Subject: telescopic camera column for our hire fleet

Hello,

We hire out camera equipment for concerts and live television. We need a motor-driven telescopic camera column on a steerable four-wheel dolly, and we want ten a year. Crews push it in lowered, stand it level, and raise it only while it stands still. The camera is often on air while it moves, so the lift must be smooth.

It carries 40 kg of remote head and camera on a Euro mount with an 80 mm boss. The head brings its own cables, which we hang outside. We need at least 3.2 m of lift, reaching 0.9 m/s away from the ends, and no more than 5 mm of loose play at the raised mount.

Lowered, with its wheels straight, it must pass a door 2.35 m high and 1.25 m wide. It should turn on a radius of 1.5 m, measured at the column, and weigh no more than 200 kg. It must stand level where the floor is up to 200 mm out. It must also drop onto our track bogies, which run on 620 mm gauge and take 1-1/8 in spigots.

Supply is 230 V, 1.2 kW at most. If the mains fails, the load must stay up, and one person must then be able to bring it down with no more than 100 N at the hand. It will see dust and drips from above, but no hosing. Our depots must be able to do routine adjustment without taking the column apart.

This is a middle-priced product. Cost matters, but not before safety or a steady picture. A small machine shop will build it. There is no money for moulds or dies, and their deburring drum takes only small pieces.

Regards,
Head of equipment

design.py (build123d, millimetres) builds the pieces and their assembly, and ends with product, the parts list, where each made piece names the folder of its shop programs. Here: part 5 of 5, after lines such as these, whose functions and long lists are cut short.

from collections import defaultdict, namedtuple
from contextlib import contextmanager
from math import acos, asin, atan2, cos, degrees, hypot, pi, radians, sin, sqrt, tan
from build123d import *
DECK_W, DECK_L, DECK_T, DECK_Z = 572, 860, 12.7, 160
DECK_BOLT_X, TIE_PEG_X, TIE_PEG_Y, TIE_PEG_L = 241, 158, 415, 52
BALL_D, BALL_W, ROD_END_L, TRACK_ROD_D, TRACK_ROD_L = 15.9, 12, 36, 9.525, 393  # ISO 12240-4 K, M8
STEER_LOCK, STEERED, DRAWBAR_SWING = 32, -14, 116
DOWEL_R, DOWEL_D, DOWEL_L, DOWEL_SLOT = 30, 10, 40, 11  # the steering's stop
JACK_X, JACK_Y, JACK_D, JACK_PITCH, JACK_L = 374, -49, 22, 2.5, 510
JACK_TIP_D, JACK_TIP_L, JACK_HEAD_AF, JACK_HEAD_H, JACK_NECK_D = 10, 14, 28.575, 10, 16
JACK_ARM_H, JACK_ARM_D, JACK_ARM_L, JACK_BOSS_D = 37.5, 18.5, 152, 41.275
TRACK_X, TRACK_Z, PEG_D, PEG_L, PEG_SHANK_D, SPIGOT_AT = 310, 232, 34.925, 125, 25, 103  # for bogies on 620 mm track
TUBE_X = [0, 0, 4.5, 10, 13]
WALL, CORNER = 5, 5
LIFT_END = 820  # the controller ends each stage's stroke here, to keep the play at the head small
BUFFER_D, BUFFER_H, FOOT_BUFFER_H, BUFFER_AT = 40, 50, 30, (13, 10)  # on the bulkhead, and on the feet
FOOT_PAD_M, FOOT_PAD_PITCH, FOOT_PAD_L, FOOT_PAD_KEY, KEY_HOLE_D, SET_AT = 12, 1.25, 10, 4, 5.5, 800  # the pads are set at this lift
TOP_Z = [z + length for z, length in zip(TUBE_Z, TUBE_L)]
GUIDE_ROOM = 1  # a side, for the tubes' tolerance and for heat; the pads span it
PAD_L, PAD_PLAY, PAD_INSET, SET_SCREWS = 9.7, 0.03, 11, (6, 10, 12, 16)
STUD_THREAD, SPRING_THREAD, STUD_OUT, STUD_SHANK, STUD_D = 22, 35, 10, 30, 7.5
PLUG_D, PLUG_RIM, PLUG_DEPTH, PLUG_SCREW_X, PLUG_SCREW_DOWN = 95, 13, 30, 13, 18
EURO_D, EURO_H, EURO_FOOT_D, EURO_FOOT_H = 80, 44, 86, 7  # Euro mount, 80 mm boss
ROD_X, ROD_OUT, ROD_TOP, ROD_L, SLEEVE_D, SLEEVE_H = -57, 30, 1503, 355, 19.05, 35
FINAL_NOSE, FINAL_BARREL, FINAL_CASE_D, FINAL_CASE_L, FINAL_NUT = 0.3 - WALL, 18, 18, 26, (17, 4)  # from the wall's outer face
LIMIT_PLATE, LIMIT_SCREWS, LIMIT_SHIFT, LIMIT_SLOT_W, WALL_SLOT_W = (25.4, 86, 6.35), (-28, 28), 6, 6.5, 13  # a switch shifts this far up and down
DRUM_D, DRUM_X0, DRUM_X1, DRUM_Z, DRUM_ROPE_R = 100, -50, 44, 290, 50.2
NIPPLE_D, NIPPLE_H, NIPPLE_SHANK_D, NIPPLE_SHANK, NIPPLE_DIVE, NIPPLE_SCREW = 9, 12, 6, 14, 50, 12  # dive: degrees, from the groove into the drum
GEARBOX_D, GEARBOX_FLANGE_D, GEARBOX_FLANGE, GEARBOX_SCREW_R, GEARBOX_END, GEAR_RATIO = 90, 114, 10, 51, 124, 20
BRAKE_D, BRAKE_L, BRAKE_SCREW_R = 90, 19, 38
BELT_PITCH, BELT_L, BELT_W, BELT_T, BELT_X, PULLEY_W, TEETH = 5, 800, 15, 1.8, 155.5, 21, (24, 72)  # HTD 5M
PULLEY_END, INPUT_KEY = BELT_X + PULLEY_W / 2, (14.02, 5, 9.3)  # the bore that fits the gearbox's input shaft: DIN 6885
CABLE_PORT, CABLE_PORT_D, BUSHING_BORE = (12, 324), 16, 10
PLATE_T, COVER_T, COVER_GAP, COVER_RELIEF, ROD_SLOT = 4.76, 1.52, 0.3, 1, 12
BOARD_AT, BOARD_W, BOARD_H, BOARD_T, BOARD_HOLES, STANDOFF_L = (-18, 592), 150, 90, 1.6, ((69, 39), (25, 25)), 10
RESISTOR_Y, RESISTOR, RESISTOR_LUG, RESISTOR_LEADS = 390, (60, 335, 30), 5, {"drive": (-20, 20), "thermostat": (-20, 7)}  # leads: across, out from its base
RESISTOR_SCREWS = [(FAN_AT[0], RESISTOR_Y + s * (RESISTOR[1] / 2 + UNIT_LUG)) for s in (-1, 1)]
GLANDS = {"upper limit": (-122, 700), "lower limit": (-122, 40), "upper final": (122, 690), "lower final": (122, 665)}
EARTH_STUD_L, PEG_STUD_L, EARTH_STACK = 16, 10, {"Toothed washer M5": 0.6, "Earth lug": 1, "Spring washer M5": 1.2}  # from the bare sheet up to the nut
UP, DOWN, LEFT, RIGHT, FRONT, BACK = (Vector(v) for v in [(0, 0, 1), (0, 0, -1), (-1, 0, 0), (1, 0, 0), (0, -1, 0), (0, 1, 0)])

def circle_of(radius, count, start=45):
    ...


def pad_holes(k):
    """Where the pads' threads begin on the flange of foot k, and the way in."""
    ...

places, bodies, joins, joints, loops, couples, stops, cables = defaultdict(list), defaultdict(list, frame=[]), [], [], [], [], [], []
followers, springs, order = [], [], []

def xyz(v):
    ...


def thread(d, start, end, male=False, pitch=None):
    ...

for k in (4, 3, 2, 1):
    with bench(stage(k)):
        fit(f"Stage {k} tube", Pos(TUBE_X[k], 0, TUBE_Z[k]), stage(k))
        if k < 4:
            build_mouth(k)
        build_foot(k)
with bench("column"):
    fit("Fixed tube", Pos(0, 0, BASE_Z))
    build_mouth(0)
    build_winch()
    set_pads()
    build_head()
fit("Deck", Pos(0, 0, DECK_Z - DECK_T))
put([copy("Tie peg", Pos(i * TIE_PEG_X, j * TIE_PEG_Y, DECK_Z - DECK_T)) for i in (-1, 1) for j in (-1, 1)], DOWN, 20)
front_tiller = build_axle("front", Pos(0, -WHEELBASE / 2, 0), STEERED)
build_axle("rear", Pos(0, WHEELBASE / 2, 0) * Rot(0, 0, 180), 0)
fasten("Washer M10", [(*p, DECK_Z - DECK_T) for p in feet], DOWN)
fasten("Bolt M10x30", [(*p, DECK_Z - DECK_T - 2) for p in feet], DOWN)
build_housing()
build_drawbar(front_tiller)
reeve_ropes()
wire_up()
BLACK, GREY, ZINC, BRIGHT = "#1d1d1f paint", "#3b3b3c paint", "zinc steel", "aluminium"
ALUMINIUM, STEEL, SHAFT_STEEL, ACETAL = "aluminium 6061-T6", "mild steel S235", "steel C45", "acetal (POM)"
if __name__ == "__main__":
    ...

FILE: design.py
    made = {
        (ALUMINIUM, "#1d1d1f anodised"): ["Fixed tube", *[f"Stage {k} tube" for k in (1, 2, 3, 4)], "Top plug", "Hanger band", "Base plate", "Foot bar", "Bearing carrier"],
        (ALUMINIUM, GREY): ["Deck"],
        (ALUMINIUM, BRIGHT): [*[f"Foot {k}" for k in (1, 2, 3, 4)], "Bulkhead", "Bulkhead cleat", "Return bracket", "Rope anchor", "Main anchor", "Stop block",
                              "Deflector stand", "Motor mount", "Tray spacer", "Limit cam", "Resistor duct"],
        ("aluminium 7075-T6", BRIGHT): ["Sheave hanger", "Main hanger", "Main sheave", "Lifting sheave", "Return sheave"],
        ("aluminium 5052-H32", BRIGHT): ["Tray"],
        (ACETAL, "white plastic"): [*[f"Mouth frame {k}" for k in (1, 2, 3, 4)], "Guide pad", "Foot pad"],
        ("felt", "grey felt"): [f"Wiper {k}" for k in (1, 2, 3, 4)],
        ("rubber NR", "black rubber"): ["Stop pad"],
        ("foam", "black rubber"): ["Cover gasket"],
        ("spring steel", ZINC): ["Rope spring"],
        ("PA12", "#262628 plastic"): ["Belt guard", "Drum hood", "Drum cradle"],
        ("steel DC01", BLACK): ["Cover", "Guard back", "Hatch"],
        ("steel DC01", ZINC): ["Limit vane"],
        (STEEL, BLACK): ["Back plate", "Loop handle", "Handle post", "Cover tab", "Top rail", "Rod block", "Rod sleeve", "Limit plate"],
        ("structural steel S355", BLACK): ["Kingpin", "Stub axle", "Kingpin boss"],
        ("structural steel S355", GREY): ["Steering arm"],
        ("alloy steel 42CrMo4", GREY): ["Tiller"],
        (SHAFT_STEEL, GREY): ["Tie peg"],
        (STEEL, GREY): ["Beam", "Jack socket", "Socket packer", "Rail socket", "Pivot lug", "Jack arm", "Jack rim", "Track peg", "Track spigot", "Deck post",
                        "Drawbar", "Drawbar cheek", "Drawbar bridge", "Drawbar handle", "Hinge bush"],
        ("structural steel S355", "#5a4d42 blackened steel"): ["Jack screw", "Jack head"],
        (STEEL, ZINC): ["Thrust collar", "Kingpin cap", "Pivot cap", "Ball spacer", "Wheel spacer", "Nut bar", "Nut plate", "Shaft washer", "Winding hexagon"],
        (SHAFT_STEEL, ZINC): ["Pivot pin", "Lock pin", "Track rod", "Drum", "Deflector sheave"],
        ("stainless steel 303", "stainless steel"): ["Head mount", "Drum journal"],
        ("FR4", "green plastic"): ["Controller board"]}
    pieces = {name: {"folder": name.lower().replace(" ", "_"), "material": material, "finish": finish} for (material, finish), names in made.items() for name in names}
    for name, planned in {
            "Deck": [thread(10, (i * TIE_PEG_X, j * TIE_PEG_Y, 0), (i * TIE_PEG_X, j * TIE_PEG_Y, DECK_T)) for i in (-1, 1) for j in (-1, 1)],
            "Back plate": [thread(12, (*at, 0), (*at, PLATE_T), pitch=1.5) for at in GLANDS.values()],
            "Tie peg": [thread(10, (0, 0, 2.5), (0, 0, 13.5), True)],
            "Foot pad": [thread(FOOT_PAD_M, (0, 0, 0), (0, 0, -FOOT_PAD_L), True, FOOT_PAD_PITCH)],
            **{f"Foot {k}": [thread(FOOT_PAD_M, p, p + inward * (FOOT_PAD_L + GUIDE_ROOM), pitch=FOOT_PAD_PITCH) for points, inward in pad_holes(k) for p in points]
               for k in (1, 2, 3, 4)},
            "Limit plate": [thread(12, (0, 0, 0), (0, 0, LIMIT_PLATE[2]), pitch=1)],
            "Track peg": [thread(12, (0, -PEG_D / 2, SPIGOT_AT), (0, PEG_D / 2, SPIGOT_AT))],
            "Track spigot": [thread(12, (0, 0, 4), (0, 0, 24), True)],
            "Jack arm": [thread(JACK_D, (0, 0, -JACK_ARM_H / 2), (0, 0, JACK_ARM_H / 2), pitch=JACK_PITCH)],
            "Jack screw": [thread(JACK_D, (0, 0, JACK_TIP_L + 6), (0, 0, JACK_L - JACK_HEAD_H), True, JACK_PITCH)]}.items():
        pieces[name]["threads"] = planned

    # Screws and pegs that have no lock nut go in with medium thread locker, except on covers and electrics; each earth has a lock nut.
    standards = {"Cap screw": "ISO4762", "Countersunk screw": "ISO10642", "Button screw": "ISO7380", "Bolt": "ISO4017",
                 "Nut": "ISO4032", "Thin nut": "ISO4035", "Lock nut": "ISO7040", "Washer": "ISO7089"}
    for name in places:
        kind, _, size = name.rpartition(" ")
        if kind in standards and size.startswith("M"):
            pieces[name] = {"bought": f"{standards[kind]} {size}"}
        elif name.endswith("er ring") and name.split()[1] in ("608", "6004", "6005"):
            pieces[name] = {"bought": f"BEARING {name.split()[1]}"}
    pieces["Countersunk screw M6x20"]["finish"] = "blackened steel"
    for name in ("Countersunk screw M4x10", "Countersunk screw M5x16", "Countersunk screw M6x16", "Button screw M5x12", "Button screw M8x45", "Cap screw M4x12", "Cap screw M8x35"):
        pieces[name]["finish"] = ZINC

    def bought(what, material, finish, grams, *threads, **more):
        return {"bought": what, "material": material, "finish": finish, "grams": grams, **({"threads": list(threads)} if threads else {}), **more}

    WHEEL = "pneumatic wheel 3.00-4, 260 x 80, steel rim"
    ROD_END = "rod end ISO 12240-4 K M8, female"
    GEARBOX = "planetary gearbox 90, 20:1, 150 N m rated, 270 N m peak, 450 N m in an emergency stop, keyed input and output shafts"
    BRAKE = "spring-applied brake 24 V 17 W, 10 N m"
    SERVO = "AC servo motor 230 V 1 kW, 3.2 N m, 3000 rpm, 80 flange, with encoder and thermistor"
    EYE = "eye bolt M5 with snap hook 50 mm"
    STOP = "emergency stop button 22 mm, latching, 2 NC"
    RESET, OVERRIDE = "push button 22 mm, blue, 1 NO", "key switch 22 mm, spring return, 2 NO"
    FINAL = "roller plunger limit switch M12 x 1 with plug, positive opening, 2 NC, opens at 2 of 6 mm, 30 V 1 A"
    SHEAVE_BEARING = "deep groove ball bearing 16005-2RS, 25 x 47 x 8, static rating 4.75 kN"
    SELF_ALIGNING = "self-aligning ball bearing 2204-2RS, 20 x 47 x 18, static rating 3.4 kN"
    shaft_end = thread(6, (0, 0, PULLEY_END - 0.5), (0, 0, PULLEY_END - 16.5))
    pieces |= {
        "Tension rod": {"bought": f"ROD M10x{ROD_L}"}, "Standoff": {"bought": f"STANDOFF M3x{STANDOFF_L}"}, "Encoder magnet": {"bought": "MAGNET 6x3"},
        "Cable gland": {"bought": "GLAND M12"}, "Clinch nut": {"bought": "CLINCH M4"}, "Earth stud": {"bought": f"STUD M5x{EARTH_STUD_L}"},
        "Dowel": {"bought": f"ISO2338 {DOWEL_D}x{DOWEL_L}"}, "Cover peg": {"bought": f"STUD M5x{PEG_STUD_L}"}, "Set screw M6x12": {"bought": f"ISO4026 M6x{NIPPLE_SCREW}"},
        "Deflector pin": bought("hardened and ground precision shaft 16 f7 x 70", "hardened steel", "steel", 110),
        "Deflector bush": bought("self-lubricating bronze bush ISO 2795 16 x 22 x 25", "sintered bronze", "bronze", 30),
        "Wing nut M8": bought("self-locking wing nut M8 with nylon insert", "steel", ZINC, 17, thread(8, (0, 0, 0), (0, 0, 10.4))),
        "Tyre": bought(WHEEL, "rubber", "#77787a rubber", 800), "Rim": bought(WHEEL, "steel", "#8c1a1c paint", 850),
        "Kingpin bush": bought("flanged bronze bush ISO 2795 20 x 24 x 25, flange 28 x 2", "sintered bronze", "bronze", 26),
        "Tiller bush": bought("bronze bush DIN 1850 J 12 x 16 x 25", "sintered bronze", "bronze", 15),
        "Rod end": bought(ROD_END, "steel", ZINC, 34, thread(8, (ROD_END_L, 0, 0), (18, 0, 0))), "Rod end ball": bought(ROD_END, "steel", "chrome", 11),
        "Handle grip": bought("rubber handle grip 22 x 110", "rubber", "black rubber", 40),
        **{f"Set screw M5x{n}": bought(f"self-locking set screw M5 x {n} with nylon patch, DIN 267-28", "steel", ZINC, round(0.11 * n, 1), thread(5, (0, 0, 0), (0, 0, -n), True))
           for n in SET_SCREWS},
        "Circlip": bought("light spiral retaining ring 25 x 0.55", "spring steel", "blackened steel", 0.8, flexible=True),
        "Bearing 16005 inner ring": bought(SHEAVE_BEARING, "bearing steel", "steel", 22), "Bearing 16005 outer ring": bought(SHEAVE_BEARING, "bearing steel", "steel", 38),
        "Bearing 2204 inner ring": bought(SELF_ALIGNING, "bearing steel", "steel", 42), "Bearing 2204 outer ring": bought(SELF_ALIGNING, "bearing steel", "steel", 98),
        "Flange nut M6": bought("flanged lock nut DIN 6926 M6 with nylon insert", "steel", ZINC, 3.6, thread(6, (0, 0, 0), (0, 0, 5.7))),
        "Heavy washer M6": bought("heavy washer DIN 7349 M6, 200 HV", "steel", ZINC, 4.6),
        "Toothed washer M5": bought("toothed lock washer DIN 6798 A M5", "spring steel", ZINC, 0.2),
        "Spring washer M5": bought("spring lock washer DIN 127 B M5", "spring steel", ZINC, 0.4),
        **{name: bought(f"swage stud M6 x {length}{form} for wire rope 7 x 19", "stainless steel", "stainless steel", grams, thread(6, (0, 0, 0), (0, 0, -length), True))
           for name, length, form, grams in (("Rope stud", STUD_THREAD, "", 12), ("Spring stud", SPRING_THREAD, "", 14), ("Rope adjuster", STUD_THREAD, " with long flats", 16))},
        "Rope nipple": bought("swaged wire rope nipple 9 x 12 with shank 6 x 17", "stainless steel", "stainless steel", 8),
        **{name: bought(f"rubber buffer {BUFFER_D} x {height} with M8 x 23 stud", "rubber", "black rubber", grams, thread(8, (0, 0, 0), (0, 0, -23), True))
           for name, height, grams in (("Buffer", BUFFER_H, 95), ("Foot buffer", FOOT_BUFFER_H, 65))},
        "Winding brace": bought("speed brace 1/2 in, 100 mm throw, with 1-1/8 in socket", "steel", "chrome", 900),
        "Brace clip": bought("spring tool clip 13 mm", "spring steel", ZINC, 7, flexible=True),
        "Eye bolt": bought(EYE, "stainless steel", "stainless steel", 8, thread(5, (0, 0, 0), (0, 0, -10), True)),
        "Snap hook": bought(EYE, "stainless steel", "stainless steel", 16),
        "Gearbox case": bought(GEARBOX, "steel", BLACK, 2100, *[thread(4, (*p, GEARBOX_END), (*p, GEARBOX_END - 10)) for p in circle_of(BRAKE_SCREW_R, 3)]),
        "Gearbox output": bought(GEARBOX, "steel", "steel", 1050), "Gearbox input": bought(GEARBOX, "steel", "steel", 150, shaft_end),
        "Brake case": bought(BRAKE, "steel", ZINC, 740), "Brake rotor": bought(BRAKE, "steel", "steel", 110),
        "Motor case": bought(SERVO, "aluminium", BLACK, 2300), "Motor shaft": bought(SERVO, "steel", "steel", 1100, shaft_end),
        "Motor pulley": bought("toothed pulley HTD 24-5M-15, bore 19 keyed", "steel", "blackened steel", 150),
        "Gearbox pulley": bought("toothed pulley HTD 72-5M-15, bore 14 keyed", "aluminium", BRIGHT, 350),
        "Belt": bought(f"toothed belt HTD {BELT_L}-5M-{BELT_W}", "rubber", "black rubber", 45),
        "Drum encoder": bought("multi-turn absolute magnetic encoder 36 mm with radial M8 socket, 24 V, RS-485", "aluminium", BRIGHT, 60),
        "Slack switch": bought("microswitch V3 with rod lever and long roller, gold contacts, 30 V 0.1 A", "PBT-GF30", "black plastic", 10),
        "Final limit case": bought(FINAL, "brass", BLACK, 55, thread(12, (0, 0, FINAL_BARREL), (0, 0, FINAL_NOSE), True, 1)),
        "Final limit plunger": bought(FINAL, "hardened steel", "steel", 15),
        "Final limit nut": bought("panel nut M12 x 1, 17 across flats", "brass", "nickel", 4, thread(12, (0, 0, 0), (0, 0, FINAL_NUT[1]), pitch=1)),
        "Cable bushing": bought(f"rubber cable bushing {BUSHING_BORE} for a {CABLE_PORT_D} mm hole", "rubber", "black rubber", 2),
        "Cable clamp": bought("self-adhesive flat cable clamp, 24 x 4", "PA6", "white plastic", 2),
        "Limit sensor": bought("inductive sensor M18 x 1 short, 24 V PNP, 8 mm", "brass", BLACK, 45, thread(18, (0, 0, 0), (0, 0, 0.3 - WALL), True, 1)),
        "Servo drive": bought("servo drive 230 V 1 kW, 7 A rated, 21 A peak, safe torque off, brake output contact, encoder output", "ABS", "#c9cbce plastic", 1800),
        "Power supply": bought("power supply 230 V to 24 V 2.5 A", "ABS", "#8d949b plastic", 330),
        "Mains filter": bought("mains filter 250 V 10 A", "steel", ZINC, 260),
        "Safety relay": bought("safety relay 24 V with speed monitor and manual reset, two channels, 1 NO instant and 3 NO delayed 0.3 s, 6 A", "ABS", "#e6c419 plastic", 300),
        "Braking resistor": bought("braking resistor 40 ohm 500 W, aluminium housed, 335 x 60 x 30, with 150 C thermostat", "aluminium", BRIGHT, 1100,
                                   *[thread(4, (0, RESISTOR_Y - y, 0), (0, RESISTOR_Y - y, RESISTOR_LUG)) for _, y in RESISTOR_SCREWS]),
        "Duct cap": bought("ribbed insert for square tube 76.2 x 3.2", "PA6", "black plastic", 27),
        "Heat spacer": bought("spacer sleeve 8 x 4.5 x 25", "stainless steel", "stainless steel", 7),
        "Fan": bought("fan 24 V 4.5 W, 70 x 70 x 25, 70 m3/h, 90 Pa", "PBT-GF30", "black plastic", 85),
        "Mains inlet": bought("locking mains inlet 250 V 16 A, D-series", "PA6", "#2a55a5 plastic", 25),
        "Hand control socket": bought("locking socket 8-pole, D-series", "zinc", "black paint", 30),
        "Mains switch": bought("two-pole rocker switch with thermal breaker 250 V 10 A", "PA6", "black plastic", 45),
        **{name: bought(what, "PA6", finish, 30, thread(22, (0, 0, 0), (0, 0, 20), True, 1))
           for name, what, finish in (("Stop button", STOP, "red plastic"), ("Reset button", RESET, "#2a55a5 plastic"), ("Override switch", OVERRIDE, "black plastic"))},
        **{name: bought(what, "PA6", finish, 40, thread(22, (0, 0, 0), (0, 0, 18), pitch=1))
           for name, what, finish in (("Stop contacts", STOP, "#e6c419 plastic"), ("Reset contacts", RESET, "black plastic"), ("Override contacts", OVERRIDE, "black plastic"))},
        "Earth lug": bought("ring terminal M5, 1.5 mm2", "copper", "tin", 2),
        **{f"Terminal {n}P": bought(f"keyed pluggable terminal block 3.81 mm, {n}-pole, 8 A", "PA6", "#3f9b4f plastic", 1.5 * n) for n in (2, 3, 4, 6, 7)}}

    MOTOR_TORQUE, MOTOR_PEAK, MOTOR_RPM, EFFICIENCY, PAYLOAD = 3.2, 9.6, 3000, 0.9, 40
    GEARBOX_TORQUE, GEARBOX_PEAK = 150, 270  # the drive's current limits are set to these
    reduction = GEAR_RATIO * TEETH[1] / TEETH[0]
    rated, peak = (round(min(motor * reduction * EFFICIENCY, gearbox) / DRUM_ROPE_R * 1000) for motor, gearbox in ((MOTOR_TORQUE, GEARBOX_TORQUE), (MOTOR_PEAK, GEARBOX_PEAK)))
    product = {
        "name": "Telescopic camera column on a steerable dolly",
        "yearly": 10,
        "pieces": pieces,
        "bodies": bodies,
        "joins": joins,
        "joints": joints,
        "stops": stops,
        "loops": loops,
        "couples": couples,
        "followers": followers,
        "springs": springs,
        "drives": [{"joint": "lift", "by": ["Motor case-1", "Motor shaft-1"], "brake": True, "speed": round(MOTOR_RPM / 60 / reduction * 2 * pi * DRUM_ROPE_R),
                    "rated": rated, "peak": peak}],
        "tools": [{"on": "Head mount-1", "at": [TUBE_X[4], 0, TOP_Z[4] + PLUG_RIM + EURO_FOOT_H + EURO_H], "payload_kg": PAYLOAD}],
        # Mains, 230 V 6 A (10 A breaker): inlet, two-pole switch, filter, then the servo drive and the 24 V supply, 1.5 mm2.
        # Earth: from the inlet to the back plate, and from there a lead each to tray and cover, every lug on a stud of its own; motor and resistor have theirs in their leads.
        # Motor, 7 A rated and limited to 11 A: servo drive, 8 mm shielded lead; its encoder and thermistor: servo drive, 6 mm lead.
        # Braking resistor, 240 W on average in a continuous cycle: servo drive; its thermostat: board input, which pauses the lift until it has cooled.
        # Fan, 24 V 0.2 A: the board's Q2, "fan" lead. It draws 32 m3/h from the vents through housing and duct, and blows it out behind at 50 C at most.
        # 24 V, 2.5 A from the supply: controller board (fused), which feeds the safety relay, the hand control, the sensors and the fan, and makes its own 5 V.
        # Safety relay, a lead each: the stop button, in series with the hand control's; the two final limit switches; reset button and override key; the drive's encoder output.
        # The final limits open 6 mm above and 10 mm below the full stroke, and the cam holds them open into the rubber stops, 55 above and 24 below.
        # The relay also trips above 100 mm/s while the vane covers a limit sensor ("stop" lead) or the key is turned, so the lift meets a final limit slowly and stops in 10 mm.
        # Its instant contact takes away the drive's 24 V enable, and the drive ramps to rest in 0.25 s and 42 mm from full speed.
        # With 40 kg on elastic ropes that is 210 N m in the gearbox, 2.9 kN on a sheave bearing of stage 1, and 0.83 g at the head.
        # After 0.3 s its delayed contacts open safe torque off and the brake's feed: stop category 1. It stays off until the reset button is pressed and let go.
        # The override key bridges the final limits only while it is held, and the controller then drives only back into the stroke.
        # Brake, 24 V 0.7 A, "brake" lead: in series through the relay's contact, the drive's brake contact, which opens on any trip, and the board's Q1.
        # A 27 V Zener diode ends its current at once, so it closes in 25 ms. It holds 1.64 times the load; in a power cut it stops it with 270 N m, and 3.9 kN on that bearing.
        # Drum encoder, hand control and the drive's command port: RS-485 on the board, which terminates and biases both lines.
        # Upper limit, lower limit and the two slack-rope switches in series: board inputs, a lead each. Either main rope going slack stops the lift
        # without the ramp: the controller takes the drive's torque off through its port and opens Q1, so the brake holds the drum before it hauls on the pull-down ropes.
        # The encoder ends each stage's stroke at 820 mm. It is zeroed anew whenever the vane's edge passes a limit sensor, which takes the ropes' stretch out of its count.
        # Without power the column is wound down by hand: mains off, guard off, brace on the winding hexagon, 52 turns at 40 to 80 N.
        # The brake stays closed and slips, so the column stands still when the hand lets go.
        "cables": cables,
        "order": order,
        "rolls": {"along": xyz(FRONT), "wheels": [[wheel, names[1]] for wheel, names in bodies.items() if wheel.endswith(" wheel")]},
        "show": [{"move": {"drawbar": 45, "front steering": -STEERED}, "seconds": 1}, {"move": {"roll": 400}, "seconds": 1},
                 {"move": {"lift": LIFT_END}, "seconds": 3.5}, {"move": {"lift": 0}, "seconds": 3.5}],
        "carries": [{"on": ["Head mount-1"], "newtons": round(9.81 * PAYLOAD)}],
        "spec": {"grams": 180000, "volts": 230, "watts": 1200},
    }
